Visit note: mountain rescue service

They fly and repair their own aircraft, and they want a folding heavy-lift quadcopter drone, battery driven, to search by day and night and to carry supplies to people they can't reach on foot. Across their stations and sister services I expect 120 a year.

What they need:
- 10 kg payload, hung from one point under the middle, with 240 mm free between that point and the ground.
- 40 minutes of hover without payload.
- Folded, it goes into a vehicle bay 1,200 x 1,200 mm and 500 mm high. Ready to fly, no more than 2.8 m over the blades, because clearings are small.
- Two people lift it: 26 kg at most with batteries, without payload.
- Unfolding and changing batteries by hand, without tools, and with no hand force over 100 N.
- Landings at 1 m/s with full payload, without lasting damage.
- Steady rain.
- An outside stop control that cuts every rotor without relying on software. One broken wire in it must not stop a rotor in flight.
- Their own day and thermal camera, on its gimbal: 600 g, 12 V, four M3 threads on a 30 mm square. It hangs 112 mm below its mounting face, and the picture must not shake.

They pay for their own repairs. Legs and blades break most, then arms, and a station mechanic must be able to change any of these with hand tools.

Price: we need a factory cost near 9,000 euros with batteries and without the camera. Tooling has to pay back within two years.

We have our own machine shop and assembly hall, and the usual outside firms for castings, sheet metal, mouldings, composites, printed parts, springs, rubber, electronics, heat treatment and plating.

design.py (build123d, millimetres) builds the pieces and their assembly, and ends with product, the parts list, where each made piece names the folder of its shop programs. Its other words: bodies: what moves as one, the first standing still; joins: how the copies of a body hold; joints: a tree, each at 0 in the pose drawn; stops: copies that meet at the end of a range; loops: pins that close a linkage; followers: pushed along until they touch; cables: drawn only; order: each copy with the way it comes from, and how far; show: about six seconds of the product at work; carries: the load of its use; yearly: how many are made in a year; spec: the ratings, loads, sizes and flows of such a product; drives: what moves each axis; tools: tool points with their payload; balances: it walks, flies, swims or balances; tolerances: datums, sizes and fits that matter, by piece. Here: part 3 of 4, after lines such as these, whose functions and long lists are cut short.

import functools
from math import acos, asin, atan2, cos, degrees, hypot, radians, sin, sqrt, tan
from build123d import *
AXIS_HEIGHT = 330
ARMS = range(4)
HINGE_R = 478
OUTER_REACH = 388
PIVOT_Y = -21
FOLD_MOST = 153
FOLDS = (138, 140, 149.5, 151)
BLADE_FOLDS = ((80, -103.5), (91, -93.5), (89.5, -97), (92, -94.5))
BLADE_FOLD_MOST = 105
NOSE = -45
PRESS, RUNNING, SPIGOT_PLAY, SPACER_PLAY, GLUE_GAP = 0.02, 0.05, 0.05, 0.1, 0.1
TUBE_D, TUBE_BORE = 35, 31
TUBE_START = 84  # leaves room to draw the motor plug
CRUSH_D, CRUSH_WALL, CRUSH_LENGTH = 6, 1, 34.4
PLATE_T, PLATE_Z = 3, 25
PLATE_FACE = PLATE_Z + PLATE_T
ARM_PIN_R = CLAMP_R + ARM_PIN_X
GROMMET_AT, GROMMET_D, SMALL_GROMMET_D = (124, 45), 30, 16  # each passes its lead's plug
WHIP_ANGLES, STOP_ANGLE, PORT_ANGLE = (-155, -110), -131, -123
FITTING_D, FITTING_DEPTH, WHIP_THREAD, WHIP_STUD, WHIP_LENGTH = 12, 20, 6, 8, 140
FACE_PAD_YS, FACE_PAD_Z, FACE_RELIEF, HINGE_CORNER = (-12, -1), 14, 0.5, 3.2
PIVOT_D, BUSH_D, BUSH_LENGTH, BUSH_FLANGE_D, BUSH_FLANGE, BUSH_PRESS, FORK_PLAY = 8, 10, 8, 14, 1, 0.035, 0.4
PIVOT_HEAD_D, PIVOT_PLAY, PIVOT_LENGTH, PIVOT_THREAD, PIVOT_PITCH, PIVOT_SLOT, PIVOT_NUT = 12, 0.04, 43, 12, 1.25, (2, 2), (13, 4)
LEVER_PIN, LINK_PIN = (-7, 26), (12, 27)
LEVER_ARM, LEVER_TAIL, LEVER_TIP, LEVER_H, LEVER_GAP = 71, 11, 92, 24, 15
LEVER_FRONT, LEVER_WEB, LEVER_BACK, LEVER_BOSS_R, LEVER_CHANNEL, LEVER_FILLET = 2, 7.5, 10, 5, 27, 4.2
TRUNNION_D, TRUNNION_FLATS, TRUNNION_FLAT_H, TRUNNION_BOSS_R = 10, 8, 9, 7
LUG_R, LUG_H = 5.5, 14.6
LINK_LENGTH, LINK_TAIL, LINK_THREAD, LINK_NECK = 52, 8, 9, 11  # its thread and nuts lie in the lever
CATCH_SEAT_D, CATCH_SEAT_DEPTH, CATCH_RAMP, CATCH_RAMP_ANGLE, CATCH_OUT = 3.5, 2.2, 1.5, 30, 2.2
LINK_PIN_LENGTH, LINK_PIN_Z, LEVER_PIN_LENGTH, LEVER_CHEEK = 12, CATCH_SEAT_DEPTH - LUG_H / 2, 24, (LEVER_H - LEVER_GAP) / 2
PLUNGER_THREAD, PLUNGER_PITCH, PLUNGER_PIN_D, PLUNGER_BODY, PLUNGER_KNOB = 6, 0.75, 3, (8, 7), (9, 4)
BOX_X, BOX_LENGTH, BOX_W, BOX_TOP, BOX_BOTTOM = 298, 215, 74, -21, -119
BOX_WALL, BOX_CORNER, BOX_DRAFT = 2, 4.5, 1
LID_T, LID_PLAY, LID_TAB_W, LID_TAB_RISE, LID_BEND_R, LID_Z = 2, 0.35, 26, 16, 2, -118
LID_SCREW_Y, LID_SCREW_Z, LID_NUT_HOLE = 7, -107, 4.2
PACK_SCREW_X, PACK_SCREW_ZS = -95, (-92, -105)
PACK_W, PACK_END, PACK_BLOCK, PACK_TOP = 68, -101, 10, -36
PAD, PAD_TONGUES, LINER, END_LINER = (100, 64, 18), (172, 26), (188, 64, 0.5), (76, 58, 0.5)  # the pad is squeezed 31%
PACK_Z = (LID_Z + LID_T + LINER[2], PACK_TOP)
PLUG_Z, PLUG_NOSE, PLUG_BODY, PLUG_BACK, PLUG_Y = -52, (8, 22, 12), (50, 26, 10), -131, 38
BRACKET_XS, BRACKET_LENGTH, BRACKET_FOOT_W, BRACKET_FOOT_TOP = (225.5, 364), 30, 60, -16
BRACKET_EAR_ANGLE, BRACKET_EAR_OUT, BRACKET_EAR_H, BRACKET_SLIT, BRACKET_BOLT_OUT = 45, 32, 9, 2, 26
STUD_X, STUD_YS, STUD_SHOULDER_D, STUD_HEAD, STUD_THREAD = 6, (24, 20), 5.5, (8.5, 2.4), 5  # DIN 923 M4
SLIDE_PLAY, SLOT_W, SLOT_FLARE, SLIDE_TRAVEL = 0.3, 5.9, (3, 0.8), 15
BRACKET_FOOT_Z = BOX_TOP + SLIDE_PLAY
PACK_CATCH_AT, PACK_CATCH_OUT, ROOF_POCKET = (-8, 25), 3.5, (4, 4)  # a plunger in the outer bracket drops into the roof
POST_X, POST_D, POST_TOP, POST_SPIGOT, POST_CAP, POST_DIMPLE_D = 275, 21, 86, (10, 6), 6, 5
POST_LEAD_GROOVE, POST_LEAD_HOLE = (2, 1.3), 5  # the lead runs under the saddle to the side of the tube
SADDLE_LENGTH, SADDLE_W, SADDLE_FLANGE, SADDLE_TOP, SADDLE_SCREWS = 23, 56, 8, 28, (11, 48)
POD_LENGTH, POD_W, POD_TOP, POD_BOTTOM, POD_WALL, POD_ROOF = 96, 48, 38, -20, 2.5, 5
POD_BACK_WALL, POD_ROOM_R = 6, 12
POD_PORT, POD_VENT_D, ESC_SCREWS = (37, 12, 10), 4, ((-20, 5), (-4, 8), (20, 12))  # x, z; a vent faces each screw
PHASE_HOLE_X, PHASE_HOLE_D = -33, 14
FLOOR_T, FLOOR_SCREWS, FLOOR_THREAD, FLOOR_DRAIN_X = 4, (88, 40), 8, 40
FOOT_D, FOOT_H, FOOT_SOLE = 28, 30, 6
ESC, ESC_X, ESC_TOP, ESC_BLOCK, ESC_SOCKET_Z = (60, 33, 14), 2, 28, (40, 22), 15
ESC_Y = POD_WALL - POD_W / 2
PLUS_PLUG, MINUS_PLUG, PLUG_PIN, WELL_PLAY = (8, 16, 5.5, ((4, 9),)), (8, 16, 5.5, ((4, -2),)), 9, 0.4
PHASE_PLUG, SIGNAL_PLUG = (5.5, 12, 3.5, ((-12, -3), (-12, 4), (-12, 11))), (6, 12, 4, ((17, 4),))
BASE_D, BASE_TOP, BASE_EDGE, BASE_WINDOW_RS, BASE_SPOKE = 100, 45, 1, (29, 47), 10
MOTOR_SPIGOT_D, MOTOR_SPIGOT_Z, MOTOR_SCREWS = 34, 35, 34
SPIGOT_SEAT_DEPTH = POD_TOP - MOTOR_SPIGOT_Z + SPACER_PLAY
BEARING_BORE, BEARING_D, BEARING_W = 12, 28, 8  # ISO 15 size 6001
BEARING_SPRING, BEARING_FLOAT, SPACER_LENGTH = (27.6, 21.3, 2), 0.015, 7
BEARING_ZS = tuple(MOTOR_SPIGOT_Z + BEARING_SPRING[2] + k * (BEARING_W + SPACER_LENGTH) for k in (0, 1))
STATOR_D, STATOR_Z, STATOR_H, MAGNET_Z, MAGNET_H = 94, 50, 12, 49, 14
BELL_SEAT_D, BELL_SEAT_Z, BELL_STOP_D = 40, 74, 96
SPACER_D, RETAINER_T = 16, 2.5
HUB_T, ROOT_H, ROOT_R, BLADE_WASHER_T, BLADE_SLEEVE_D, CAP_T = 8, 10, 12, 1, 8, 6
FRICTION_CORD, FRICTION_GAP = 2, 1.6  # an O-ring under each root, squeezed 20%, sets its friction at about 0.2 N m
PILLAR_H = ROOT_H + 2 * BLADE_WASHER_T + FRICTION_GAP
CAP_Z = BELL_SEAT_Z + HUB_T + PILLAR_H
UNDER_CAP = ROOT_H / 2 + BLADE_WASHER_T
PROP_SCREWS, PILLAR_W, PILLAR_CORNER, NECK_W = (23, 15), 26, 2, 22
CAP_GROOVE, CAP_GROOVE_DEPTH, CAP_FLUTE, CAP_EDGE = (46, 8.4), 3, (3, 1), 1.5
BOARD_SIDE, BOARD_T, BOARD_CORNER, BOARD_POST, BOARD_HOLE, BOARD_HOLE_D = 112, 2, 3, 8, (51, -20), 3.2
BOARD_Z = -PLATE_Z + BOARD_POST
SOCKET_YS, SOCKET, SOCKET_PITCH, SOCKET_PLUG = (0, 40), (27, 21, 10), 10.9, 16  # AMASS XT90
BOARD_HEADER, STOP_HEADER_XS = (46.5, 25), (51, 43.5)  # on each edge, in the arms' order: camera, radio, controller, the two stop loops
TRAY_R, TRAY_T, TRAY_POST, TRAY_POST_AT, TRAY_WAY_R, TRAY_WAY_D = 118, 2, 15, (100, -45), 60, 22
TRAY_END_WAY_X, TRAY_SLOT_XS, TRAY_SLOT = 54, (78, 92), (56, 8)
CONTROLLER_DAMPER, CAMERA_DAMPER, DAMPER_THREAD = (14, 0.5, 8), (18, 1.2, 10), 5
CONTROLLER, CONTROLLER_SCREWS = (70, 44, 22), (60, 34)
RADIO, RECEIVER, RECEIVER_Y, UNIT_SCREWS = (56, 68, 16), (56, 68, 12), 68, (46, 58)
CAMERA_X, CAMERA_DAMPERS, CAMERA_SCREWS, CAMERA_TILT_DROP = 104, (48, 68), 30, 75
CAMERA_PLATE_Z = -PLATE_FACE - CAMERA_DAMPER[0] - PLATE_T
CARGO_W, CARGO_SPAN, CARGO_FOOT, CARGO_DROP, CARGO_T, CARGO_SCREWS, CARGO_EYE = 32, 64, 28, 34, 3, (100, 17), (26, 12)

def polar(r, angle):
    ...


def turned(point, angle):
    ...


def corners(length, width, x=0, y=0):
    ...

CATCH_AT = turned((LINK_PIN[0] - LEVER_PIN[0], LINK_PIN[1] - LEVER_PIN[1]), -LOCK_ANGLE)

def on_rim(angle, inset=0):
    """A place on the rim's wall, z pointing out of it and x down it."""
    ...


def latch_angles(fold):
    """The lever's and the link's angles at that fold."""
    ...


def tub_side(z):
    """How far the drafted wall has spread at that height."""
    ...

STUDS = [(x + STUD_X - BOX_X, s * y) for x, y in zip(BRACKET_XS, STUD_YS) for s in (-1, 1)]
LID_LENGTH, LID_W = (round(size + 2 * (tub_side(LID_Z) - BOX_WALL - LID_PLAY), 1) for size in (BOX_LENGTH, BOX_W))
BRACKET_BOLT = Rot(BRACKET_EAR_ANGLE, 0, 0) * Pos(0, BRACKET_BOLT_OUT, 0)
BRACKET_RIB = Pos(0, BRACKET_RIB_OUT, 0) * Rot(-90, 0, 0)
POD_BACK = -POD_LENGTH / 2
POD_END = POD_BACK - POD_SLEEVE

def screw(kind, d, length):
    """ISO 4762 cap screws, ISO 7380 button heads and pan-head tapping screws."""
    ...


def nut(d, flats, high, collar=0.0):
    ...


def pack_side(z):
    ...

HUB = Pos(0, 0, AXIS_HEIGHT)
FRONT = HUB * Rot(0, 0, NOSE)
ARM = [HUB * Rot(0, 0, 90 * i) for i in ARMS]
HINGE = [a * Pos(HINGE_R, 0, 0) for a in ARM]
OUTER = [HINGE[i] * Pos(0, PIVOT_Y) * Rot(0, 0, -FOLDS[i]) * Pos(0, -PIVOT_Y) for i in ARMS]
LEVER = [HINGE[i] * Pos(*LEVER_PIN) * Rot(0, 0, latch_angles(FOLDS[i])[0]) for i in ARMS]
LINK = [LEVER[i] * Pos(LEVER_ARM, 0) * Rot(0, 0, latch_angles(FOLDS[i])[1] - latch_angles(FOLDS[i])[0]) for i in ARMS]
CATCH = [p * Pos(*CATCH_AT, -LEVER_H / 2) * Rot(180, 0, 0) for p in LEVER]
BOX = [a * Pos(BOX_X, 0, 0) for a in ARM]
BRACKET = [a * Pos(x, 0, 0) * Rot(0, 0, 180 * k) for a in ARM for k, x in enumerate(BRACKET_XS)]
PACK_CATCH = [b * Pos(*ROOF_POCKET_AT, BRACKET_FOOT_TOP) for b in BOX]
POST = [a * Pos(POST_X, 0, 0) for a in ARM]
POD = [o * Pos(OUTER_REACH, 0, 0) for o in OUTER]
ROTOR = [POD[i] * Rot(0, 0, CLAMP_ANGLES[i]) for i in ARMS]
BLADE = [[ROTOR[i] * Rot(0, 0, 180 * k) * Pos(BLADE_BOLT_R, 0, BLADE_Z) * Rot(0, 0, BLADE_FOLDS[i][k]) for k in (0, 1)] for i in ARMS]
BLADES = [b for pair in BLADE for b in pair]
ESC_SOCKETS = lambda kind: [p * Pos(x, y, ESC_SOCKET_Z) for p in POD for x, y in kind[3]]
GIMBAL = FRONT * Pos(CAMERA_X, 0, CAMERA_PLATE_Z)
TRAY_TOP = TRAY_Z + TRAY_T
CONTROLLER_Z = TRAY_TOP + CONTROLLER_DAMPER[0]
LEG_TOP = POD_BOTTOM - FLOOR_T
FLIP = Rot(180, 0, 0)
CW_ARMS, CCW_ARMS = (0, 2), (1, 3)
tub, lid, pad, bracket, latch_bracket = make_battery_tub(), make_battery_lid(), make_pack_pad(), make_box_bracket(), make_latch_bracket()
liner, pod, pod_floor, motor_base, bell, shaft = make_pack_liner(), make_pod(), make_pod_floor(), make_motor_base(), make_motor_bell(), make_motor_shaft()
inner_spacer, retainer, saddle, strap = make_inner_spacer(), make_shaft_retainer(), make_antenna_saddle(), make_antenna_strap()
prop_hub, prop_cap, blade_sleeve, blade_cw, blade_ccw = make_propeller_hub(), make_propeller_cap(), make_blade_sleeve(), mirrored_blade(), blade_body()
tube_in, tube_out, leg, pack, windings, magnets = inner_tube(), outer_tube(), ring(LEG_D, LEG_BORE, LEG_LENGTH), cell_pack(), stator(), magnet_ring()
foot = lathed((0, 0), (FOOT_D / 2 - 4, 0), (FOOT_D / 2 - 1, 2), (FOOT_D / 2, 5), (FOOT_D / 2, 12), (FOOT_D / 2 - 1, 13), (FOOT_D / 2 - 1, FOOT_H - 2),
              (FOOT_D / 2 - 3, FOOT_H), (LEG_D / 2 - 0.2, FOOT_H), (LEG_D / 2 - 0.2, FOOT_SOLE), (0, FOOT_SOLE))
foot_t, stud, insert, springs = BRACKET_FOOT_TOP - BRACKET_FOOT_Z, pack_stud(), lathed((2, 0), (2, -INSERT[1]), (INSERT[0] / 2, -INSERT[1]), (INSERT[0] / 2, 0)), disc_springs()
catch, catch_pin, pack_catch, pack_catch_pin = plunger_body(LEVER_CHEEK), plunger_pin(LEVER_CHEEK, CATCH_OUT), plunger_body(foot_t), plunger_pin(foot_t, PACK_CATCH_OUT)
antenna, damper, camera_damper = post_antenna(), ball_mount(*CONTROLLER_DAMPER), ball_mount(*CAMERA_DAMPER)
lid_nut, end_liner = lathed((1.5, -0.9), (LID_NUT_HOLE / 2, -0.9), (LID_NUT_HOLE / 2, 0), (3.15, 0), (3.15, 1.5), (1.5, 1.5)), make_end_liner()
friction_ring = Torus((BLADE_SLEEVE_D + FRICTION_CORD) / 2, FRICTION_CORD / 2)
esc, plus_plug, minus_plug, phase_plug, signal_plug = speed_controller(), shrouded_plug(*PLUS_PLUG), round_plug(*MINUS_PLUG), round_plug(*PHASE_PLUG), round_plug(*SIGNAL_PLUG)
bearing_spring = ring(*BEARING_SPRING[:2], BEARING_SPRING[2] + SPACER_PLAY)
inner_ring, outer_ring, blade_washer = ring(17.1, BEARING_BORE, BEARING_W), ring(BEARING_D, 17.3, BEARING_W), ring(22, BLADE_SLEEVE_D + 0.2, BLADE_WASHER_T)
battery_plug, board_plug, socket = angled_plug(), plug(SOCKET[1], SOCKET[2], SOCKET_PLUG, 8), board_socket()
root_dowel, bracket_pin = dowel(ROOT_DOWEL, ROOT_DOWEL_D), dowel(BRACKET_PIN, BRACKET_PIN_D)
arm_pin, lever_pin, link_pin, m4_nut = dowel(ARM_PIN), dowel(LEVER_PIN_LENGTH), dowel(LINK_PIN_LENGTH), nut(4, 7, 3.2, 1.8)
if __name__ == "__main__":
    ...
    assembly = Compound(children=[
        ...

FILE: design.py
        *[p * Pos(TRUNNION_FLATS / 2, 0) * Rot(0, 90, 0) * nut(4, 7, 3.2) for p in LINK],  # Link nut
        *[p * Pos(-TRUNNION_FLATS / 2, 0) * Rot(0, -90, 0) * nut(4, 7, 2) for p in LINK],  # Link lock nut, thread lock
        *[p * Pos(0, 0, -LEVER_PIN_LENGTH / 2) * lever_pin for p in LEVER],  # Lever pin
        *[o * Pos(*LINK_PIN, LINK_PIN_Z) * link_pin for o in OUTER],  # Link pin
        *[p * catch for p in CATCH],  # Lever catch
        *[p * catch_pin for p in CATCH],  # Lever catch pin

        *[b * tub for b in BOX],  # Battery tub
        *[b * Pos(0, 0, LID_Z) * lid for b in BOX],  # Battery lid
        *[b * pack for b in BOX],  # Battery pack
        *[b * Pos(PACK_BLOCK / 2, 0, z) * liner for b in BOX for z in (LID_Z + LID_T, PACK_TOP)],  # Pack liner
        *[b * Pos(-PACK_END, 0, sum(PACK_Z) / 2) * Rot(0, 90, 0) * end_liner for b in BOX],  # End liner
        *[b * Rot(0, 0, turn) * Pos(LID_LENGTH / 2 - LID_T, s * LID_SCREW_Y, LID_SCREW_Z) * Rot(0, -90, 0) * lid_nut for b in BOX for turn in (0, 180) for s in (-1, 1)],  # Lid nut
        *[b * Pos(0, 0, BOX_TOP - BOX_WALL - PAD[2]) * pad for b in BOX],  # Pack pad
        *[b * Rot(0, 0, turn) * Pos(BOX_LENGTH / 2 + tub_side(LID_SCREW_Z), s * LID_SCREW_Y, LID_SCREW_Z) * Rot(0, 90, 0) * screw("button", 3, 6) for b in BOX for turn in (0, 180) for s in (-1, 1)],  # Lid screw, nylon patch
        *[b * Pos(PACK_SCREW_X, -BOX_W / 2 - tub_side(z), z) * Rot(90, 0, 0) * screw("button", 3, 8) for b in BOX for z in PACK_SCREW_ZS],  # Pack screw, nylon patch
        *[b * battery_plug for b in BOX],  # Battery plug
        *[b * Pos(x, y, BOX_TOP) * insert for b in BOX for x, y in STUDS],  # Stud insert
        *[b * Pos(x, y, BOX_TOP) * stud for b in BOX for x, y in STUDS],  # Pack stud, nylon patch
        *[p * bracket for p in BRACKET[::2]],  # Box bracket
        *[p * latch_bracket for p in BRACKET[1::2]],  # Latch bracket
        *[p * BRACKET_RIB * FLIP * bracket_pin for p in BRACKET],  # Bracket pin
        *[p * pack_catch for p in PACK_CATCH],  # Pack catch
        *[p * pack_catch_pin for p in PACK_CATCH],  # Pack catch pin
        *[p * BRACKET_BOLT * Pos(0, 0, BRACKET_EAR_H / 2) * screw("button", 4, 16) for p in BRACKET],  # Bracket bolt
        *[p * BRACKET_BOLT * Pos(0, 0, -BRACKET_EAR_H / 2) * FLIP * m4_nut for p in BRACKET],  # Bracket nut
        *[p * saddle for p in POST],  # Antenna saddle
        *[p * FLIP * strap for p in POST],  # Antenna strap
        *[p * Pos(x, y, SADDLE_FLANGE) * screw("tapping", 2.9, 16) for p in POST for x, y in corners(*SADDLE_SCREWS)],  # Saddle screw
        *[p * Pos(0, 0, SADDLE_TOP) * antenna for p in POST],  # Post antenna

        *[p * pod for p in POD],  # Pod
        *[p * Pos(0, 0, POD_BOTTOM) * pod_floor for p in POD],  # Pod floor
        *[p * Pos(x, y, LEG_TOP) * FLIP * screw("button", 3, 10) for p in POD for x, y in corners(*FLOOR_SCREWS)],  # Floor screw, thread lock
        *[p * esc for p in POD],  # Speed controller
        *[p * plus_plug for p in ESC_SOCKETS(PLUS_PLUG)],  # Plus plug
        *[p * minus_plug for p in ESC_SOCKETS(MINUS_PLUG)],  # Minus plug
        *[p * phase_plug for p in ESC_SOCKETS(PHASE_PLUG)],  # Phase plug
        *[p * signal_plug for p in ESC_SOCKETS(SIGNAL_PLUG)],  # Signal plug
        *[p * Pos(x, -POD_W / 2, z) * Rot(90, 0, 0) * screw("button", 3, 8) for p in POD for x, z in ESC_SCREWS],  # Controller screw, thread lock
        *[p * Pos(0, 0, FOOT_SOLE - AXIS_HEIGHT) * leg for p in POD],  # Leg
        *[p * Pos(0, 0, -AXIS_HEIGHT) * foot for p in POD],  # Foot
        *[p * motor_base for p in POD],  # Motor base
        *[p * Pos(x, y, POD_TOP - POD_ROOF) * FLIP * screw("cap", 4, 12) for p in POD for x, y in corners(MOTOR_SCREWS, MOTOR_SCREWS)],  # Motor screw, thread lock
        *[p * Pos(0, 0, STATOR_Z) * windings for p in POD],  # Motor stator
        *[p * Pos(0, 0, z) * outer_ring for p in POD for z in BEARING_ZS],  # Bearing outer ring
        *[p * Pos(0, 0, POD_TOP - SPIGOT_SEAT_DEPTH) * bearing_spring for p in POD],  # Bearing spring
        *[r * Pos(0, 0, z) * inner_ring for r in ROTOR for z in BEARING_ZS],  # Bearing inner ring
        *[r * Pos(0, 0, z + BEARING_W) * inner_spacer for r in ROTOR for z in BEARING_ZS],  # Inner spacer
        *[r * bell for r in ROTOR],  # Motor bell
        *[r * Pos(0, 0, MAGNET_Z) * magnets for r in ROTOR],  # Motor rotor
        *[r * shaft for r in ROTOR],  # Motor shaft
        *[r * Pos(0, 0, BEARING_ZS[0] - RETAINER_T) * retainer for r in ROTOR],  # Shaft retainer
        *[r * Pos(0, 0, BEARING_ZS[0] - RETAINER_T) * FLIP * screw("button", 5, 12) for r in ROTOR],  # Shaft screw, thread lock
        *[r * Pos(0, 0, BELL_SEAT_Z) * prop_hub for r in ROTOR],  # Propeller hub
        *[r * Pos(0, 0, CAP_Z) * prop_cap for r in ROTOR],  # Propeller cap
        *[r * Pos(x, y, CAP_Z + CAP_T - CAP_GROOVE_DEPTH) * screw("button", 4, 30) for r in ROTOR for x, y in corners(*PROP_SCREWS)],  # Propeller screw, thread lock
        *[b * Pos(0, 0, UNDER_CAP - PILLAR_H) * blade_sleeve for b in BLADES],  # Blade sleeve
        *[b * Pos(0, 0, -UNDER_CAP - FRICTION_GAP / 2) * friction_ring for b in BLADES],  # Blade friction ring
        *[b * Pos(0, 0, z) * blade_washer for b in BLADES for z in (-UNDER_CAP, ROOT_H / 2)],  # Blade washer
        *[b * Pos(0, 0, UNDER_CAP + CAP_T) * screw("button", 5, 25) for b in BLADES],  # Blade bolt, thread lock
        *[b * blade_cw for i in CW_ARMS for b in BLADE[i]],  # Propeller blade CW
        *[b * blade_ccw for i in CCW_ARMS for b in BLADE[i]],  # Propeller blade CCW
    ])


# ---------------------------------------------------------------- Product
def at(place, x=0, y=0, z=0):
    return [round(v, 3) for v in (place * Pos(x, y, z)).position]


def way(place, x=0, y=0, z=0, length=1):
    return [round(length * v, 5) for v in ((place * Pos(x, y, z)).position - place.position).normalized()]


def copies(name, count, group=0):
    """The copies of one arm or group, count in each."""
    return [f"{name}-{group * count + k + 1}" for k in range(count)]


def one(name, i=0):
    return f"{name}-{i + 1}"


def blades(i):
    return copies("Propeller blade CW" if i in CW_ARMS else "Propeller blade CCW", 2, i // 2)


def put(names, place=HUB, towards=(0, 0, 1), travel=30):
    return {"put": [names] if isinstance(names, str) else names, "from": way(place, *towards), "travel": travel}


def first(*names):
    return {"put": list(names)}


def made(folder, material, finish, **more):
    return {"folder": folder, "material": material, "finish": finish, **more}


def bought(name, finish, grams=None, **more):
    return {"bought": name, "finish": finish, **({"grams": grams} if grams else {}), **more}


def thread(d, pitch, start, end, male=False):
    return {"male": male, "d": d, "pitch": pitch, "from": list(start), "to": list(end)}


def latch_hole(*place):
    return {"at": list(place), "size": "H7", "position": 0.05}


def m3_holes(points, depth=7):
    return [thread(3, 0.5, (x, y, 0), (x, y, depth)) for x, y in points]


ABOVE, BELOW, OUTWARD, INWARD, LEFT, RIGHT = (0, 0, 1), (0, 0, -1), (1, 0, 0), (-1, 0, 0), (0, 1, 0), (0, -1, 0)
ANODISED, DARK, BRIGHT, CARBON, BLACK = "#1b1b1b anodised", "blackened steel", "stainless steel", "#2a2a29 plastic", "#161616 plastic"

AL_6061, AL_7075, AL_5052, STEEL, ZINC = "aluminium 6061-T6", "aluminium 7075-T6", "aluminium 5052-H32", "alloy steel 42CrMo4", "zinc steel"
MOTOR = "frameless brushless outrunner motor 94 x 12 mm, 36N42P, 120 rpm/V, 50 V 80 A, sensorless"
BLADE_UNIT = "blade for 30 x 12 inch folding propeller, {}, carbon-fibre-filled nylon, sold in balanced pairs"
CATCH_UNIT, PACK_CATCH_UNIT = (f"miniature index plunger M6 x 0.75 with pull knob, pin 3 x {out}, 6 N" for out in (CATCH_OUT, PACK_CATCH_OUT))
GIMBAL_UNIT = "two-axis camera gimbal with brushless motors and encoders, 4K and 384 x 288 thermal, 12 V 12 W"
POST_THREADS = lambda high: [thread(3, 0.5, (0, 0, 0), (0, 0, -5), True), thread(3, 0.5, (0, 0, high), (0, 0, high - 7))]
DAMPER_THREADS = lambda high: [thread(3, 0.5, (0, 0, 0), (0, 0, -DAMPER_THREAD), True), thread(3, 0.5, (0, 0, high), (0, 0, high - DAMPER_THREAD))]
ARM_TUBE = "roll-wrapped carbon tube 35 x 31 x {}, 0 and 45 degree plies, ground to 35 h9, jig-drilled"

PIECES = {
    "Lower plate": made("lower_plate", AL_6061, ANODISED), "Upper plate": made("upper_plate", AL_6061, ANODISED),
    "Dome": made("dome", "ASA", "#2b2a27 plastic"), "Rim": made("rim", "ASA", "#2b2a27 plastic"),
    "Dome gasket": made("dome_gasket", "foam", "black rubber"), "Tube clamp": made("tube_clamp", AL_6061, ANODISED), "Clamp cap": made("clamp_cap", AL_6061, ANODISED),
    "Cargo bracket": made("cargo_bracket", AL_5052, ANODISED), "Power board": made("power_board", "FR4", "green"),
    "Avionics tray": made("tray", "phenolic laminate", CARBON), "Camera plate": made("camera_plate", AL_6061, "#333331 anodised"),
    "Crush sleeve": made("crush_sleeve", AL_6061, "aluminium"),
    "Inner hinge half": made("inner_hinge", AL_7075, ANODISED), "Outer hinge half": made("outer_hinge", AL_7075, ANODISED),
    "Hinge pin": made("hinge_pin", "stainless steel 420", DARK, threads=[thread(PIVOT_D, PIVOT_PITCH, (0, 0, -PIVOT_LENGTH), (0, 0, PIVOT_THREAD - PIVOT_LENGTH), True)]),
    "Hinge bush": made("hinge_bush", "phosphor bronze", "bronze"), "Lead guide": made("lead_guide", "acetal (POM)", BLACK),
    "Latch lever": made("latch_lever", AL_7075, ANODISED),
    "Latch link": made("latch_link", STEEL, ZINC, threads=[thread(4, 0.7, (-LINK_TAIL, 0, 0), (LINK_THREAD, 0, 0), True)]),
    "Latch trunnion": made("latch_trunnion", STEEL, ZINC),
    "Battery tub": made("battery_tub", "PC V0", "#34322c plastic"), "Battery lid": made("battery_lid", AL_5052, "#34322c anodised"),
    "Pack pad": made("pack_pad", "foam", "black rubber"), "Pack liner": made("pack_liner", "PC", BLACK), "End liner": made("end_liner", "PC", BLACK),
    "Box bracket": made("box_bracket", "aluminium 6063-T6", "#3c3c3a anodised"), "Latch bracket": made("latch_bracket", "aluminium 6063-T6", "#3c3c3a anodised"),
    "Antenna saddle": made("antenna_saddle", "PA12", CARBON), "Antenna strap": made("antenna_strap", "PA12", CARBON),
    "Pod": made("pod", AL_6061, ANODISED), "Pod floor": made("pod_floor", AL_7075, ANODISED),
    "Motor base": made("motor_base", AL_6061, ANODISED), "Motor bell": made("motor_bell", AL_6061, "#2c2c2b anodised"),
    "Motor shaft": made("motor_shaft", "stainless steel 303", BRIGHT), "Inner spacer": made("inner_spacer", "stainless steel 303", BRIGHT),
    "Shaft retainer": made("shaft_retainer", "stainless steel 303", BRIGHT),
    "Propeller hub": made("propeller_hub", AL_7075, ANODISED), "Propeller cap": made("propeller_cap", AL_7075, "#262626 anodised"),
    "Blade sleeve": made("blade_sleeve", "stainless steel 303", BRIGHT),

    **{name: bought(size, DARK, material="stainless steel 304") for name, size in {
        # black-oxide A2, for the weather
        "Rim screw, nylon patch": "ISO7380 M3x10", "Sleeve screw, thread lock": "ISO4762 M3x12",
        "Lid screw, nylon patch": "ISO7380 M3x6", "Saddle screw": "TAPPING 2.9x16", "Floor screw, thread lock": "ISO7380 M3x10",
        "Propeller screw, thread lock": "ISO7380 M4x30", "Camera plate screw, thread lock": "ISO7380 M3x6"}.items()},
    **{name: bought(size, BRIGHT) for name, size in {
        "Clamp bolt": "ISO4762 M4x25", "Lower plate screw, thread lock": "ISO4762 M4x10", "Upper plate screw, thread lock": "ISO4762 M4x10",
        "Root dowel": "ISO2338 5x55", "Arm pin": "ISO2338 4x45", "Bracket pin": "ISO2338 3x6", "Standoff screw, thread lock": "ISO7380 M3x8", "Clinch nut": "CLINCH M4",
        "Cargo screw, thread lock": "ISO7380 M4x8", "Board screw": "ISO7380 M3x8", "Tray screw, thread lock": "ISO7380 M3x8", "Damper screw, thread lock": "ISO7380 M3x6",
        "Radio screw, thread lock": "ISO7380 M3x8", "Receiver screw, thread lock": "ISO7380 M3x8",
        "Whip nut": "ISO4035 M6x0.75", "Gimbal screw, thread lock": "ISO7380 M3x8", "Cross bolt": "ISO7380 M4x45",
        "Cross bolt nut": "ISO10511 M4", "Hinge lock nut": "ISO4035 M8", "Link nut": "ISO4032 M4", "Link lock nut, thread lock": "ISO4035 M4",
        "Lid nut": "CLINCH M3", "Pack screw, nylon patch": "ISO7380 M3x8",
        "Bracket bolt": "ISO7380 M4x16", "Bracket nut": "ISO10511 M4", "Controller screw, thread lock": "ISO7380 M3x8",
        "Motor screw, thread lock": "ISO4762 M4x12", "Shaft screw, thread lock": "ISO7380 M5x12", "Blade bolt, thread lock": "ISO7380 M5x25",
        "Bearing outer ring": "BEARING 6001", "Bearing inner ring": "BEARING 6001"}.items()},
    "Dome screw": bought("flanged button head screw ISO 7380-2 M3 x 12", DARK, material="stainless steel 304", threads=[thread(3, 0.5, (0, 0, 0), (0, 0, -12), True)]),
    "Dome nut": bought("flanged nylon-insert lock nut M3", DARK, material="stainless steel 304", threads=[thread(3, 0.5, (0, 0, 0), (0, 0, 4.4))]),
    "Flange sleeve": bought("spacer sleeve 4.5 x 3.2 x 5.6", BRIGHT, material="stainless steel 304"),
    "Standoff": bought("hexagon standoff M3 x 50, tapped both ends", "#b0201c anodised", 3, material="aluminium", threads=[thread(3, 0.5, (0, 0, 0), (0, 0, 10)), thread(3, 0.5, (0, 0, 50), (0, 0, 40))]),
    "Thermal pad": bought("thermal pad 50 x 50 x 9, insulating, adhesive on one side, 3 W/m K, 20 Shore 00", "#8a8d90 plastic", 55, material="silicone"),
    "Board post": bought("insulating hexagon post M3 x 8", BLACK, 0.5, material="PA6", threads=POST_THREADS(BOARD_POST)),
    "Tray post": bought("hexagon post M3 x 15", "aluminium", 1, material="aluminium", threads=POST_THREADS(TRAY_POST)),
    "Battery lead grommet": bought("grommet 30 x 24 for 3 mm", "black rubber", material="rubber EPDM"),
    "Camera lead grommet": bought("grommet 16 x 10 for 3 mm", "black rubber", material="rubber EPDM"),
    "Board socket": bought("AMASS XT90PW keyed socket, 45 A lasting, 90 A peak", "yellow plastic", 9),
    "Board plug": bought("AMASS XT90 keyed plug, 45 A lasting, 90 A peak", "yellow plastic", 8),
    "Battery plug": bought("sealed keyed anti-spark plug with shrouded contacts and data pins, 75 A", "#34322c plastic", 14),
    "Plus plug": bought("single-pole plug 5.5 mm, female, shrouded, 90 A", "#a01814 plastic", 3), "Minus plug": bought("single-pole plug 5.5 mm, male, 90 A", BLACK, 3),
    "Phase plug": bought("single-pole plug 3.5 mm, 80 A peak", BLACK, 1.5),
    "Signal plug": bought("keyed round two-pole signal plug 6 mm", BLACK, 1),
    "Flight controller": bought("flight controller with gyroscopes, accelerometers and barometer, 5 V 4 W", "#d8641c plastic", 85, threads=m3_holes(corners(*CONTROLLER_SCREWS))),
    "Radio": bought("encrypted control and video radio, 12 V 10 W", "aluminium", 110, threads=m3_holes(corners(*UNIT_SCREWS))),
    "Satellite receiver": bought("dual-antenna satellite receiver with compass, 5 V 1.5 W", BLACK, 55, threads=m3_holes(corners(*UNIT_SCREWS))),
    "Controller damper": bought("hollow silicone ball mount 14 x 14, 20 Shore A, 0.27 N/mm, M3", "black rubber", 1.5, threads=DAMPER_THREADS(CONTROLLER_DAMPER[0])),
    "Camera damper": bought("hollow silicone ball mount 18 x 18, 35 Shore A, 1.5 N/mm, M3", "black rubber", 3, threads=DAMPER_THREADS(CAMERA_DAMPER[0])),
    "Whip antenna": bought("whip antenna with elbow and bulkhead stud", BLACK, 18, threads=[thread(WHIP_THREAD, 0.75, (0, 0, 0), (0, 0, -8), True)]),
    "Stop switch": bought("latching stop button 12 mm, two normally closed gold contacts, sealed, 24 V 1 A", BLACK, 12, threads=[thread(FITTING_D, 0.75, (0, 0, 0), (0, 0, -8), True)]),
    "Service port": bought("capped 12 mm data socket", BLACK, 12, threads=[thread(FITTING_D, 0.75, (0, 0, 0), (0, 0, -8), True)]),
    "Panel nut": bought("panel nut M12 x 0.75", BRIGHT, 2, threads=[thread(FITTING_D, 0.75, (0, 0, 0), (0, 0, 2.5))]),
    "Gimbal base": bought(GIMBAL_UNIT, BLACK, 130, threads=m3_holes(corners(CAMERA_SCREWS, CAMERA_SCREWS), -7)),
    "Gimbal yoke": bought(GIMBAL_UNIT, BLACK, 150), "Camera head": bought(GIMBAL_UNIT, "#3c3c3a plastic", 320),
    "Inner tube": bought(ARM_TUBE.format(382), CARBON, 123, material="carbon fibre"),
    "Outer tube": bought(ARM_TUBE.format(328), CARBON, 105, material="carbon fibre"),
    "Tube seal": bought("closed-cell EPDM foam sleeve 35 x 38 x 10", "black rubber", material="foam"),
    "Leg": bought("carbon tube 18 x 15 x 300", CARBON, 36, material="carbon fibre"),
    "Foot": bought("rubber ferrule for 18 mm tube", "black rubber", material="rubber EPDM"),
    "Hinge spring": bought("two nested disc springs DIN 2093 A 16, 2 kN as fitted", BRIGHT, material="stainless spring steel 301"),
    "Bearing spring": bought("wave spring for a 28 mm bearing seat, 65 N at 2 mm, 3.3 free", BRIGHT, 0.5, material="stainless spring steel 301"),
    "Lever pin": bought("hardened dowel pin ISO 8734 4 x 24", BRIGHT, material="stainless steel 420"),
    "Link pin": bought("hardened dowel pin ISO 8734 4 x 12", BRIGHT, material="stainless steel 420"),
    "Lever catch": bought(CATCH_UNIT, DARK, 2, threads=[thread(PLUNGER_THREAD, PLUNGER_PITCH, (0, 0, 0), (0, 0, -LEVER_CHEEK), True)]),
    "Pack catch": bought(PACK_CATCH_UNIT, DARK, 2, threads=[thread(PLUNGER_THREAD, PLUNGER_PITCH, (0, 0, 0), (0, 0, BRACKET_FOOT_Z - BRACKET_FOOT_TOP), True)]),
    "Lever catch pin": bought(CATCH_UNIT, DARK, 1.5), "Pack catch pin": bought(PACK_CATCH_UNIT, DARK, 1.5),
    "Stud insert": bought("INSERT M4x5", "brass"),
    "Pack stud, nylon patch": bought("shoulder screw DIN 923 M4 x 5", BRIGHT, material="stainless steel 303", threads=[thread(4, 0.7, (0, 0, 0), (0, 0, -STUD_THREAD), True)]),
    # Its socket is part of it, and its leads end in the battery plug; the pack screws go into inserts in its end block.
    # At 40 milliohms it makes 29 W in a loaded hover and warms by 18 K in a flight.
    "Battery pack": bought("sealed Li-ion pouch battery 12S 44.4 V 13 Ah, 65 A lasting, 130 A peak, with protection, thermistor, 100 A fuse, paralleling switch and keyed socket",
                           "#2f5fa8 plastic", 2420,
                           threads=[thread(3, 0.5, (PACK_SCREW_X, -pack_side(z), z), (PACK_SCREW_X, 8 - pack_side(z), z)) for z in PACK_SCREW_ZS]),
    "Post antenna": bought("helical antenna 21 x 58 with 10 mm spigot and lead", "#232322 plastic", 22),
    "Speed controller": bought("potted brushless speed controller 80 A 60 V, isolated input, with sockets", "aluminium", 75,
                               threads=[thread(3, 0.5, (x, ESC_Y, z), (x, ESC_Y + 7, z)) for x, z in ESC_SCREWS]),
    "Motor stator": bought(MOTOR, "copper", 330), "Motor rotor": bought(MOTOR, "steel", 100),
    "Propeller blade CW": bought(BLADE_UNIT.format("clockwise"), "#323231 plastic", 66, material="carbon fibre"),
    "Propeller blade CCW": bought(BLADE_UNIT.format("anticlockwise"), "#323231 plastic", 66, material="carbon fibre"),
    "Blade friction ring": bought("ORING 8x2", "black rubber", material="rubber EPDM"),
    "Blade washer": bought("acetal thrust washer 8.2 x 22 x 1", BLACK, material="acetal (POM)"),
}

BODIES, JOINS, JOINTS, STOPS, LOOPS, FOLLOWERS, DRIVES, ORDER, LOCKED = {"frame": ["Lower plate-1"]}, [], [], [], [], [], [], [], {}
Z = [0, 0, 1]
link_bend = lambda fold: latch_angles(fold)[1] - latch_angles(fold)[0]
LOCKED_LINK, FACE_SQUEEZE = degrees(atan2(CATCH_AT[1], CATCH_AT[0] - LEVER_ARM)) - 360, 0.03  # degrees; the faces are squeezed so far at dead centre

for i in ARMS:
    n, arm, hinge, outer, box, pod_place = i + 1, ARM[i], HINGE[i], OUTER[i], BOX[i], POD[i]
    fold, outer_arm, rotor, latch, battery = f"arm fold {n}", f"outer arm {n}", f"rotor {n}", f"latch link {n}", f"battery {n}"
    mine = lambda name, count=1: copies(name, count, i)
    my = lambda name: one(name, i)
    crush, cross, cross_nuts, sleeve_screws = mine("Crush sleeve", 4), mine("Cross bolt", 3), mine("Cross bolt nut", 3), mine("Sleeve screw, thread lock", 6)
    inner_rings, outer_rings, spacers, washers = mine("Bearing inner ring", 2), mine("Bearing outer ring", 2), mine("Inner spacer", 2), mine("Blade washer", 4)
    brackets, studs, guides, bushes = [my("Box bracket"), my("Latch bracket")], mine("Pack stud, nylon patch", 4), mine("Lead guide", 2), mine("Hinge bush", 2)
    plugs, esc_screws = [my("Plus plug"), my("Minus plug"), *mine("Phase plug", 3), my("Signal plug")], mine("Controller screw, thread lock", 3)
    liners, bracket_pins, root_pins = mine("Pack liner", 2), mine("Bracket pin", 2), [my("Arm pin"), *mine("Root dowel", 2)]

    BODIES[outer_arm] = [*map(my, ("Outer hinge half", "Outer tube", "Link pin", "Pod", "Pod floor", "Speed controller", "Leg", "Foot", "Motor base", "Motor stator", "Bearing spring")),
                         *bushes, guides[1], *crush[2:], *cross[1:], *cross_nuts[1:], *sleeve_screws[2:], *mine("Floor screw, thread lock", 4), *esc_screws,
                         *mine("Motor screw, thread lock", 4), *outer_rings, *plugs]
    BODIES[f"lever {n}"] = [my("Latch lever"), my("Lever catch"), my("Lever pin")]
    BODIES[f"link {n}"] = [*map(my, ("Latch link", "Latch trunnion", "Link nut", "Link lock nut, thread lock"))]
    BODIES[f"lever catch {n}"], BODIES[f"pack catch {n}"] = [my("Lever catch pin")], [my("Pack catch pin")]
    BODIES[battery] = [*map(my, ("Battery tub", "Battery lid", "Battery pack", "End liner", "Pack pad", "Battery plug")), *liners, *studs, *mine("Stud insert", 4),
                       *mine("Lid nut", 4), *mine("Lid screw, nylon patch", 4), *mine("Pack screw, nylon patch", 2)]
    BODIES[rotor] = [*map(my, ("Motor bell", "Motor rotor", "Motor shaft", "Shaft retainer", "Shaft screw, thread lock", "Propeller hub", "Propeller cap")), *inner_rings, *spacers,
                     *mine("Propeller screw, thread lock", 4), *mine("Blade sleeve", 2), *mine("Blade friction ring", 2), *washers, *mine("Blade bolt, thread lock", 2)]
    # The link's angle to the lever runs one way only, from folded through dead centre to locked, and so leads the latch.
    LOCKED[latch], straight = round(LOCKED_LINK - link_bend(FOLDS[i]), 2), FOLDS[i] + FACE_SQUEEZE
    JOINTS += [{"name": fold, "type": "hinge", "on": "frame", "moves": outer_arm, "at": at(hinge, 0, PIVOT_Y), "axis": Z, "range": [FOLDS[i] - FOLD_MOST, straight],
                "holds_by": [my("Hinge pin"), bushes[0]]},
               {"name": f"latch lever {n}", "type": "hinge", "on": "frame", "moves": f"lever {n}", "at": at(LEVER[i]), "axis": Z},
               {"name": latch, "type": "hinge", "on": f"lever {n}", "moves": f"link {n}", "at": at(LINK[i]), "axis": Z, "range": [LOCKED[latch], round(link_bend(FOLD_MOST) - link_bend(FOLDS[i]), 2)]},
               {"name": f"lever catch {n}", "type": "slide", "on": f"lever {n}", "moves": f"lever catch {n}", "at": at(CATCH[i]), "axis": Z, "range": [-CATCH_OUT - 0.5, 0]},
               {"name": f"pack catch {n}", "type": "slide", "on": "frame", "moves": f"pack catch {n}", "at": at(PACK_CATCH[i]), "axis": Z, "range": [0, PACK_CATCH_OUT + 0.5]},
               {"name": battery, "type": "slide", "on": "frame", "moves": battery, "at": at(box, z=BOX_TOP), "axis": way(arm, x=1), "range": [0, SLIDE_TRAVEL], "comes_out": True,
                "after": {f"pack catch {n}": PACK_CATCH_OUT + 0.5}, "holds_by": [my("Pack catch pin"), my("Battery tub")]},
               {"name": rotor, "type": "hinge", "on": outer_arm, "moves": rotor, "at": at(pod_place, z=STATOR_Z), "axis": [0, 0, 1 if i in CCW_ARMS else -1], "after": {fold: FOLDS[i]}}]
    LOOPS.append({"between": [f"link {n}", outer_arm], "at": at(outer, *LINK_PIN), "axis": Z})
    FOLLOWERS.append({"joint": f"lever catch {n}", "between": [my("Lever catch pin"), my("Outer hinge half")], "toward": 1})
    STOPS += [*[{"joint": fold, "at": end, "between": [my("Outer hinge half"), my("Inner hinge half")]} for end in (FOLDS[i] - FOLD_MOST, straight)],
              {"joint": latch, "at": LOCKED[latch], "between": [my("Latch lever"), my("Outer hinge half")]},
              {"joint": battery, "at": 0, "between": [studs[2], my("Latch bracket")]}]
    # 79 N of thrust at 3,000 rpm and 3.1 N m; 147 N at 4,100 rpm and 5.7 N m (72 A), which takes 41 V of the pack's 44.4 with all losses.
    # At 40 V it still gives 140 N, 1.7 times the loaded weight's share. The speed is the speed controller's limit.
    DRIVES.append({"joint": rotor, "by": [my("Motor stator"), my("Motor rotor")], "rated": 3.5, "peak": 6, "speed": 27000})
    for k, blade in enumerate(blades(i)):
        name, other, angle = f"blade {n}{'ab'[k]}", f"blade {n}{'ba'[k]}", BLADE_FOLDS[i][k]
        BODIES[name] = [blade]
        JOINTS.append({"name": name, "type": "hinge", "on": rotor, "moves": name, "at": at(BLADE[i][k]), "axis": Z, "range": [-BLADE_FOLD_MOST - angle, BLADE_FOLD_MOST - angle],
                       "after": {fold: FOLDS[i], other: -BLADE_FOLDS[i][1 - k]}, "holds_by": [washers[2 * k + 1], blade]})
        STOPS += [{"joint": name, "at": s * BLADE_FOLD_MOST - angle, "between": [blade, my("Propeller hub")]} for s in (-1, 1)]

    JOINS += [*[[c, my("Inner tube" if k < 2 else "Outer tube"), "glue"] for k, c in enumerate(crush)],
              [my("Inner hinge half"), my("Inner tube"), "clamp"], [my("Outer hinge half"), my("Outer tube"), "clamp"], [my("Pod"), my("Outer tube"), "clamp"],
              *[[b, my("Inner tube"), "clamp"] for b in (*brackets, my("Antenna saddle"))],
              *[[b, my("Outer hinge half"), "press"] for b in (*bushes, my("Link pin"))], [my("Lever pin"), my("Latch lever"), "press"],
              *[[p, my("Tube clamp"), "press"] for p in root_pins], *[[p, b, "press"] for p, b in zip(bracket_pins, brackets)],
              [my("Tube seal"), my("Inner tube"), "glue"], [my("Post antenna"), my("Antenna saddle"), "glue"], [my("Leg"), my("Pod floor"), "glue"], [my("Foot"), my("Leg"), "press"], [my("Motor stator"), my("Motor base"), "glue"],
              [my("Motor rotor"), my("Motor bell"), "glue"], [my("Motor shaft"), my("Motor bell"), "press"], [outer_rings[1], my("Motor base"), "press"],
              [my("Battery plug"), my("Battery pack"), "press"], [my("Pack pad"), my("Battery tub"), "glue"], *[[c, my("Battery pack"), "glue"] for c in liners],
              [my("End liner"), my("Battery pack"), "glue"], *[[c, my("Battery lid"), "press"] for c in mine("Lid nut", 4)],
              *[[c, my("Battery tub"), "press"] for c in mine("Stud insert", 4)], *[[p, my("Speed controller"), "press"] for p in plugs],
              *[[s, "Power board-1", "solder"] for s in mine("Board socket", 2)], *[[p, s, "press"] for p, s in zip(mine("Board plug", 2), mine("Board socket", 2))]]

    ORDER += [
        {"group": f"bell {n}", "steps": [first(my("Motor bell")), put(my("Motor rotor"), towards=BELOW), put(my("Motor shaft"), travel=45), put(spacers[1], towards=BELOW, travel=40)]},
        {"group": f"motor {n}", "steps": [
            first(my("Motor base")), put([outer_rings[1], inner_rings[1]], towards=BELOW), put(my("Motor stator")), put(f"@bell {n}", travel=40), put(spacers[0], towards=BELOW),
            put([outer_rings[0], inner_rings[0]], towards=BELOW), put(my("Shaft retainer"), towards=BELOW), put(my("Shaft screw, thread lock"), towards=BELOW)]},
        {"group": f"pod {n}", "steps": [first(my("Pod")), put(my("Bearing spring")), put(f"@motor {n}"), put(mine("Motor screw, thread lock", 4), towards=BELOW, travel=70),
                                        put(my("Speed controller"), towards=BELOW, travel=55), put(esc_screws, outer, RIGHT)]},
        {"group": f"outer tube {n}", "steps": [first(my("Outer tube")), put(crush[2], travel=40), put(crush[3], outer, RIGHT, 40), put(guides[1], outer, INWARD, 15)]},
        # The pod is clamped with its motor face level within 0.3 degrees.
        {"group": f"outer arm {n}", "steps": [
            first(my("Outer hinge half")), put(bushes[0]), put(bushes[1], towards=BELOW),
            put(f"@outer tube {n}", outer, OUTWARD, 80), put(cross[1], travel=50), put(cross_nuts[1], towards=BELOW), put(sleeve_screws[2:4]),
            put(f"@pod {n}", outer, OUTWARD, 60), put(cross[2], outer, RIGHT, 50), put(cross_nuts[2], outer, LEFT), put(sleeve_screws[4:], outer, RIGHT)]},
        {"group": f"link {n}", "steps": [first(my("Latch link")), put(my("Link nut"), LINK[i], INWARD, 15)]},
        {"group": f"latch {n}", "steps": [
            first(my("Latch lever")), put(my("Latch trunnion")), put(f"@link {n}", LINK[i], OUTWARD, 20), put(my("Link lock nut, thread lock"), LINK[i], INWARD, 15),
            put([my("Lever catch"), my("Lever catch pin")], towards=BELOW)]},
        # The arm's leads are threaded from the hub's end and tied to the crush sleeve past the hinge. Their plugs and the motor's go up into the
        # speed controller through the open pod, each on its own loop, and the floor goes on after them.
        {"group": f"arm {n}", "steps": [
            first(my("Inner tube")), put(crush[:2], travel=40), put(guides[0], arm, OUTWARD, 15),
            put(brackets[0], arm, INWARD, 170), put(brackets[1], arm, OUTWARD, 130), put(my("Tube seal"), arm, INWARD, 110),
            put(bracket_pins[0], arm, LEFT, 15), put(bracket_pins[1], arm, RIGHT, 15),
            put(my("Antenna strap"), towards=BELOW), put(my("Antenna saddle")), put(mine("Saddle screw", 4)), put(my("Post antenna")),
            *[step for k in (0, 1) for step in (put(mine("Bracket bolt", 2)[k], BRACKET[2 * i + k] * BRACKET_BOLT), put(mine("Bracket nut", 2)[k], BRACKET[2 * i + k] * BRACKET_BOLT, BELOW, 10))],
            put([my("Pack catch"), my("Pack catch pin")]),
            put(my("Inner hinge half"), arm, OUTWARD, 80), put(cross[0], travel=50), put(cross_nuts[0], towards=BELOW), put(sleeve_screws[:2]),
            put(f"@outer arm {n}", arm, OUTWARD, 25), put(my("Hinge pin"), travel=55), put(my("Hinge spring"), towards=BELOW), *[put(c, towards=BELOW) for c in mine("Hinge lock nut", 2)],
            put(f"@latch {n}", LEVER[i], LEFT), put([my("Lever pin"), my("Link pin")]),
            put(plugs, towards=BELOW, travel=50), put(my("Pod floor"), towards=BELOW),
            put(mine("Floor screw, thread lock", 4), towards=BELOW), put(my("Leg"), towards=BELOW, travel=40), put(my("Foot"), towards=BELOW, travel=40)]},
        {"group": f"cells {n}", "steps": [first(my("Battery pack")), put(my("End liner"), arm, OUTWARD), put(liners[0], towards=BELOW), put(liners[1])]},
        {"group": f"lid {n}", "steps": [first(my("Battery lid")), put(mine("Lid nut", 4)[:2], arm, INWARD, 10), put(mine("Lid nut", 4)[2:], arm, OUTWARD, 10)]},
        {"group": f"pack {n}", "steps": [
            first(my("Battery tub")), put(mine("Stud insert", 4)), put(studs), put(my("Pack pad"), towards=BELOW, travel=100), put(f"@cells {n}", towards=BELOW, travel=100),
            put(f"@lid {n}", towards=BELOW), put(mine("Lid screw, nylon patch", 4)[:2], arm, OUTWARD), put(mine("Lid screw, nylon patch", 4)[2:], arm, INWARD),
            put(mine("Pack screw, nylon patch", 2), arm, RIGHT)]},
        {"group": f"clamp {n}", "steps": [first(my("Tube clamp")), put(root_pins, towards=BELOW, travel=60)]}]

ORDER += [
    {"group": "board", "steps": [first("Power board-1"), put(copies("Board socket", 8))]},
    {"group": "controller", "steps": [first("Flight controller-1"), put(copies("Controller damper", 4), towards=BELOW)]},
    {"group": "tray", "steps": [first("Avionics tray-1"), put(["@controller"]), put("Satellite receiver-1"), put(copies("Damper screw, thread lock", 4) + copies("Receiver screw, thread lock", 4), towards=BELOW)]},
    {"group": "camera", "steps": [first("Camera plate-1"), put(["Gimbal base-1", "Gimbal yoke-1", "Camera head-1"], towards=BELOW), put(copies("Gimbal screw, thread lock", 4))]},
    first("Lower plate-1"), put(copies("Clinch nut", 4)), put(copies("Battery lead grommet", 4) + ["Camera lead grommet-1"]),
    put("Cargo bracket-1", towards=BELOW), put(copies("Cargo screw, thread lock", 4), towards=BELOW),
    *[put(f"@clamp {i + 1}") for i in ARMS], put(copies("Lower plate screw, thread lock", 16), towards=BELOW),
    put("Radio-1"), put(copies("Radio screw, thread lock", 4), towards=BELOW),
    put("Thermal pad-1"), put(copies("Board post", 4)), put("@board"), put(copies("Board screw", 4)),
    put("Rim-1", towards=BELOW, travel=40),
    *[step for name, nut_name, angle in (("Whip antenna-1", "Whip nut-1", WHIP_ANGLES[0]), ("Whip antenna-2", "Whip nut-2", WHIP_ANGLES[1]),
                                         ("Stop switch-1", "Panel nut-1", STOP_ANGLE), ("Service port-1", "Panel nut-2", PORT_ANGLE))
      for step in (put(name, on_rim(angle)), {"put": [nut_name], "path": [way(on_rim(angle), z=-1, length=22), way(HUB, z=1, length=40)]})],
    put(copies("Standoff", 8)), put(copies("Rim screw, nylon patch", 8), towards=BELOW),
    # Each arm is lowered over its pin, levelled, and capped before the next.
    *[step for i in ARMS for step in (put(f"@arm {i + 1}", travel=60), put(one("Clamp cap", i), travel=40), put(copies("Clamp bolt", 4, i), travel=40))],
    *[{"put": copies("Board plug", 2, i), "path": [way(ARM[i], x=1, length=9), way(HUB, z=1, length=50)]} for i in ARMS],
    put("Upper plate-1"), put(copies("Upper plate screw, thread lock", 16)), put(copies("Standoff screw, thread lock", 8)),
    put(copies("Tray post", 4)), put("@tray"), put(copies("Tray screw, thread lock", 4)),
    put(copies("Dome gasket", 4)), put("Dome-1", travel=120), put(copies("Flange sleeve", 12)), put(copies("Dome screw", 12)), put(copies("Dome nut", 12), towards=BELOW, travel=140),
    put(copies("Camera damper", 4), towards=BELOW), put("@camera", towards=BELOW), put(copies("Camera plate screw, thread lock", 4), towards=BELOW, travel=130),
    put(copies("Propeller hub", 4)), put(copies("Blade sleeve", 8)), put(copies("Blade friction ring", 8)), put(copies("Blade washer", 16)[::2]),
    put([blades(i)[i % 2] for i in ARMS]), put([blades(i)[1 - i % 2] for i in ARMS]), put(copies("Blade washer", 16)[1::2]),
    put(copies("Propeller cap", 4)), put(copies("Propeller screw, thread lock", 16), travel=40), put(copies("Blade bolt, thread lock", 8)),
    # The roof lifts the plunger as the box is offered up; it drops in when the box is slid home.
    *[{"put": [f"@pack {i + 1}"], "path": [way(ARM[i], x=1, length=SLIDE_TRAVEL), way(HUB, z=-1, length=40)], "aside": {one("Pack catch pin", i): [0, 0, PACK_CATCH_OUT]}} for i in ARMS],
    *[{"put": [one("Battery plug", i)], "path": [way(ARM[i], y=1, length=14), way(HUB, z=-1, length=90)]} for i in ARMS]]

BODIES["gimbal yoke"], BODIES["camera head"] = ["Gimbal yoke-1"], ["Camera head-1"]
JOINTS += [{"name": "camera pan", "type": "hinge", "on": "frame", "moves": "gimbal yoke", "at": at(GIMBAL, z=-18), "axis": Z, "range": [-160, 160]},
           {"name": "camera tilt", "type": "hinge", "on": "gimbal yoke", "moves": "camera head", "at": at(GIMBAL, z=-CAMERA_TILT_DROP), "axis": way(FRONT, y=1), "range": [-25, 90]}]
DRIVES += [{"joint": joint, "by": pair, "rated": 0.15, "peak": 0.3, "speed": 90}
           for joint, pair in (("camera pan", ["Gimbal base-1", "Gimbal yoke-1"]), ("camera tilt", ["Gimbal yoke-1", "Camera head-1"]))]
JOINS += [*[[c, "Lower plate-1", "press"] for c in copies("Clinch nut", 4)], ["Thermal pad-1", "Lower plate-1", "glue"]]


def route(place, *points, body="frame"):
    """Points of a cable on one body, each with its heading."""
    return [[body, at(place, *point), way(place, *heading)] for point, heading in points]


def cable(d, finish, *routes):
    return {"d": d, "finish": finish, "through": [point for stretch in routes for point in stretch]}


def arch(place, start, end):
    """A half-round loop from a rising cable at start down on to end."""
    along = (end[0] - start[0], end[1] - start[1], 0)
    top = ((start[0] + end[0]) / 2, (start[1] + end[1]) / 2, max(start[2], end[2]) + hypot(*along) / 2)
    return route(place, (start, ABOVE), (top, along), (end, BELOW))


def backward(points):
    return [[body, point, [-v for v in heading]] for body, point, heading in points[::-1]]


def up_to_plug(place, kind, x, y, radius, body):
    """A quarter turn from the pod's floor up to a plug's tail."""
    tail = ESC_SOCKET_Z - kind[1]
    return route(place, ((x - radius, y, tail - radius), OUTWARD), ((x, y, tail), ABOVE), body=body)


def along_arm(i, hinge_at, pod_at, kind, radius):
    """Through both tubes and lead guides, beside the cross-bolts and round the hinge pin at 14 mm, to its plug on the speed controller.
    Folding draws 38 mm of lead through the inner guide, and the shock cord draws it back."""
    (y, z), body = hinge_at, f"outer arm {i + 1}"
    half_turned, (plug_x, plug_y) = turned((y, z), 45), kind[3][0]
    return (route(HINGE[i], ((-SLACK_RUN, y, z), OUTWARD), ((-HINGE_FREE, y, z), OUTWARD))
            + route(OUTER[i], ((HINGE_FREE, y, z), OUTWARD), ((SLACK_RUN, y, z), OUTWARD), ((OUTER_REACH / 2, *half_turned), OUTWARD), body=body)
            + route(POD[i], ((POD_END, *pod_at), OUTWARD), ((POD_BACK + POD_BACK_WALL, *pod_at), OUTWARD), ((LEADS_LOW_X, plug_y, ESC_SOCKET_Z - kind[1] - radius), OUTWARD), body=body)
            + up_to_plug(POD[i], kind, plug_x, plug_y, radius, body))


POWER_D, PHASE_D, SIGNAL_D, COAX_D, FINE_COAX_D, CORD_D = 4.5, 3.5, 3, 2.5, 1.1, 2
RED, BLUE, SLEEVED = "#a01814 plastic", "#1f3f8f plastic", "black rubber"
SLACK_RUN, HINGE_FREE, LEADS_LOW_X, PHASE_X = 60, 1, -19, PHASE_HOLE_X - 1
BOARD_TOP, PLUG_END, CONTROLLER_TOP = BOARD_Z + BOARD_T, BOARD_SIDE / 2 + SOCKET_PLUG, CONTROLLER_Z + CONTROLLER[2]
SOCKET_Z, RADIO_TOP, RECEIVER_TOP = BOARD_TOP + SOCKET[2] / 2, RADIO[2] - PLATE_Z, TRAY_TOP + RECEIVER[2]
TAIL = HUB * Rot(0, 0, NOSE - 90)  # x points at the rim's fittings
header = lambda i, x=BOARD_HEADER[0]: route(ARM[i], ((x, BOARD_HEADER[1], BOARD_TOP), ABOVE), ((x, BOARD_HEADER[1], BOARD_TOP + 10), ABOVE))
into_controller = lambda x, y: route(FRONT, ((x * TRAY_END_WAY_X, y, 36), ABOVE), ((x * TRAY_END_WAY_X, y, 52), ABOVE), ((x * CONTROLLER[0] / 2, y, CONTROLLER_TOP - 8), (-x, 0, 0)))
into_radio = lambda x: route(ARM[1], ((x, 56, RADIO_TOP + 16), LEFT), ((x, 68, RADIO_TOP + 4), BELOW), ((x, 68, RADIO_TOP), BELOW))
CABLES = []
for i in ARMS:
    arm, body = ARM[i], f"outer arm {i + 1}"
    from_pack = lambda z: route(BOX[i], ((PLUG_BACK, PLUG_Y + PLUG_BODY[2] / 2, z), INWARD), body=f"battery {i + 1}")
    for s, kind, colour in ((-1, PLUS_PLUG, RED), (1, MINUS_PLUG, SLEEVED)):  # the pack's leads both lie in black braid; the arm's plus is red
        pin = s * SOCKET_PITCH / 2
        CABLES += [cable(POWER_D, SLEEVED, from_pack(PLUG_Z - pin),
                         route(arm, ((GROMMET_AT[0] + 22, GROMMET_AT[1] + 2 * s, PLUG_Z + 2 - pin), (-1, 0, 0.1)), ((GROMMET_AT[0] - 2 * s, GROMMET_AT[1] + 2.5 * s, -PLATE_FACE), (-0.2, 0, 1)),
                               ((GROMMET_AT[0] - 28, SOCKET_YS[1] + pin, SOCKET_Z), INWARD), ((PLUG_END, SOCKET_YS[1] + pin, SOCKET_Z), INWARD))),
                   cable(POWER_D, colour, route(arm, ((PLUG_END, pin, SOCKET_Z), OUTWARD), ((ARM_PIN_R, 6.5 * s, -8), OUTWARD), ((BRACKET_XS[0], -6.5, 5 * s), OUTWARD)),
                         along_arm(i, (-6.5, 5 * s), (-5 * s, -7.5), kind, 3 * POWER_D))]
    CABLES += [cable(PHASE_D, colour, route(POD[i], ((PHASE_X, 4 * k, STATOR_Z), BELOW), ((PHASE_X, 4 * k, POD_TOP - POD_ROOF), BELOW), ((PHASE_X, y, ESC_SOCKET_Z - PHASE_PLUG[1]), BELOW), body=body),
                     up_to_plug(POD[i], PHASE_PLUG, x, y, (x - PHASE_X) / 2, body)) for k, (x, y), colour in zip((-1, 0, 1), PHASE_PLUG[3], (RED, SLEEVED, BLUE))]
    CABLES += [cable(SIGNAL_D, SLEEVED, arch(arm, (24, 3, CONTROLLER_TOP), (55, 4, CONTROLLER_TOP)),
                     route(arm, ((55, 4, 24), BELOW), ((72, -4, 4), (1, -0.4, -0.2)), ((ARM_PIN_R, -8, 0), OUTWARD)), along_arm(i, (-8, 0), (0, -8), SIGNAL_PLUG, 18)),
               cable(COAX_D, BLUE, from_pack(PLUG_Z), route(arm, ((GROMMET_AT[0] + 26, GROMMET_AT[1] + 7, PLUG_Z + 2), (-1, 0.1, 0.1)), ((GROMMET_AT[0] + 4, GROMMET_AT[1] + 6, -PLATE_FACE), (-0.1, 0, 1)),
                                                            ((GROMMET_AT[0] - 20, 44, 4), INWARD), ((74, 30, 8), (-0.7, -1, 0.2)), ((57, -4, 30), ABOVE)),
                     arch(arm, (57, -4, CONTROLLER_TOP), (24, -3, CONTROLLER_TOP))),
               # A shock cord from the hub's crush sleeve to the leads keeps them taut, so that none bows out between the hinge's faces.
               cable(CORD_D, "white rubber", route(arm, ((ARM_PIN_R + CRUSH_D / 2, 0, 6), OUTWARD), ((HINGE_R - 2 * SLACK_RUN, -3, 0), OUTWARD)))]
    # A post antenna's lead: round the tube in the saddle's groove, in at its side, and on to the receiver or the radio.
    round_tube = [((POST_X, *polar(TUBE_D / 2 + POST_LEAD_GROOVE[1] / 2, a)), (0, *polar(1, a - 90))) for a in (75, 55, 35, 12)]
    from_post = route(arm, ((POST_X, 0, SADDLE_TOP - POST_SPIGOT[1]), BELOW), *round_tube, ((POST_X, TUBE_BORE / 2 - 1, 0), RIGHT), ((POST_X - 7, 8, 2), (-1, -0.1, 0.2)),
                      ((POST_X - 80, 6, 7), INWARD), ((TUBE_START + 2, 6, 7), INWARD))
    if i < 2:
        side = 1 - 2 * i
        onward = route(arm, ((65, 4 * side, 24), ABOVE)) + arch(arm, (65, 4 * side, RECEIVER_TOP), (48, 28 * side, RECEIVER_TOP))
    else:
        onward = route(ARM[1], ((15, 38, 6), OUTWARD) if i == 2 else ((0, 0, 8), (1, 0.4, 0))) + into_radio(27 + 5 * i)
    CABLES.append(cable(FINE_COAX_D, SLEEVED, from_post, onward))
for angle, s in zip(WHIP_ANGLES, (-1, 1)):
    CABLES.append(cable(COAX_D, SLEEVED, route(HUB * on_rim(angle), ((0, 0, -WHIP_STUD), BELOW)), route(TAIL, ((126, 42 * s, -12), (-0.5, -s, 0)), ((95, 3 * s - 6, 12), (-1, 0, 0.3))),
                        route(ARM[1], ((20, 16 - 3 * s, 13), (1, -0.1, 0))), into_radio(64.5 + 2.5 * s)))

CABLES += [
    cable(SIGNAL_D, RED, header(0), route(FRONT, ((32, 42, 14), (1, -0.6, 0)), ((84, 5, 13), (1, -0.3, -0.1)), ((CAMERA_X, 1.3, -12), BELOW), ((CAMERA_X, 1.3, CAMERA_PLATE_Z), BELOW))),
    cable(SIGNAL_D, RED, header(1), route(ARM[1], ((BOARD_HEADER[0], 37, RADIO_TOP + 16), LEFT)), into_radio(BOARD_HEADER[0])),
    cable(SIGNAL_D, RED, header(2), route(FRONT, ((-32, -28, 16), (-0.7, 1, 0.2))), into_controller(-1, -4)),
    *[cable(COAX_D, SLEEVED, header(3, x), route(TAIL, ((38 + 2 * s, 38 + 2 * s, 14), (1, -0.6, 0)), ((100, 10 + 2 * s, 6), (1, -0.1, -0.3))),
            route(HUB * on_rim(STOP_ANGLE), ((0, 2 * s, -FITTING_DEPTH), ABOVE))) for x, s in zip(STOP_HEADER_XS, (1, -1))],
    cable(COAX_D, BLUE, route(FRONT, ((CAMERA_X, -1.6, CAMERA_PLATE_Z), ABOVE), ((CAMERA_X, -1.6, -12), ABOVE), ((80, -10, 17), (-1, -0.1, 0)), ((0, 0, 20), (-1, 0.3, 0))),
          route(ARM[1], ((52, 25, 19), (0.2, 1, -0.2))), into_radio(52)),
    cable(SIGNAL_D, BLUE, backward(into_radio(57)), into_controller(-1, 4)),
    cable(SIGNAL_D, SLEEVED, route(HUB * on_rim(PORT_ANGLE), ((0, 0, -FITTING_DEPTH), BELOW)),
          route(TAIL, ((122, 25, -12), (-1, -0.2, 0)), ((90, 22, 2), (-1, 0, 0.2)), ((55, 24, 8), (-1, 0.2, 0)), ((22, 42, 12), (-1, 0.7, 0.2))), into_controller(1, 0)),
    *[cable(SIGNAL_D, colour, route(FRONT, ((x, 48, RECEIVER_TOP), ABOVE)), arch(FRONT, (x, 48, CONTROLLER_TOP), (x, 12, CONTROLLER_TOP))) for x, colour in ((12, BLUE), (-12, RED))]]

product = {
    "name": "Folding heavy-lift quadcopter drone",
    "yearly": 120,
    "pieces": PIECES,
    "bodies": BODIES,
    "joins": JOINS,
    "joints": JOINTS,
    "stops": STOPS,
    "loops": LOOPS,
    "followers": FOLLOWERS,
    "drives": DRIVES,
    "tools": [{"on": "Cargo bracket-1", "at": at(HUB, z=-PLATE_FACE - CARGO_DROP), "payload_kg": 10}],
    "carries": [{"on": ["Cargo bracket-1"], "newtons": 100}],
    "balances": True,
    "tolerances": {
        "Latch lever": {"datums": [[LEVER_ARM / 2, LEVER_WEB, LEVER_H / 2], [0, 0, LEVER_H / 2 - 1]], "features": [latch_hole(LEVER_ARM, 0, LEVER_H / 2 - 1)]},
        "Inner hinge half": {"datums": [[0, sum(FACE_PAD_YS) / 2, TUBE_D / 2], [0, PIVOT_Y, -TUBE_D / 2]], "features": [latch_hole(*LEVER_PIN, 0), latch_hole(0, PIVOT_Y, TUBE_D / 2)]},
        "Outer hinge half": {"datums": [[0, 0, TUBE_D / 2], [0, PIVOT_Y, 0]], "features": [latch_hole(*LINK_PIN, LUG_H / 2 - 2)]},
        "Motor base": {"datums": [[BASE_WINDOW_RS[0] - 3, 0, POD_TOP]],
                       "features": [{"at": [(BEARING_D - PRESS) / 2, 0, BEARING_ZS[1] + 2], "size": "JS7"}, {"at": [(BEARING_D + BEARING_FLOAT) / 2, 0, BEARING_ZS[0] + 2], "size": "JS7"}]}},
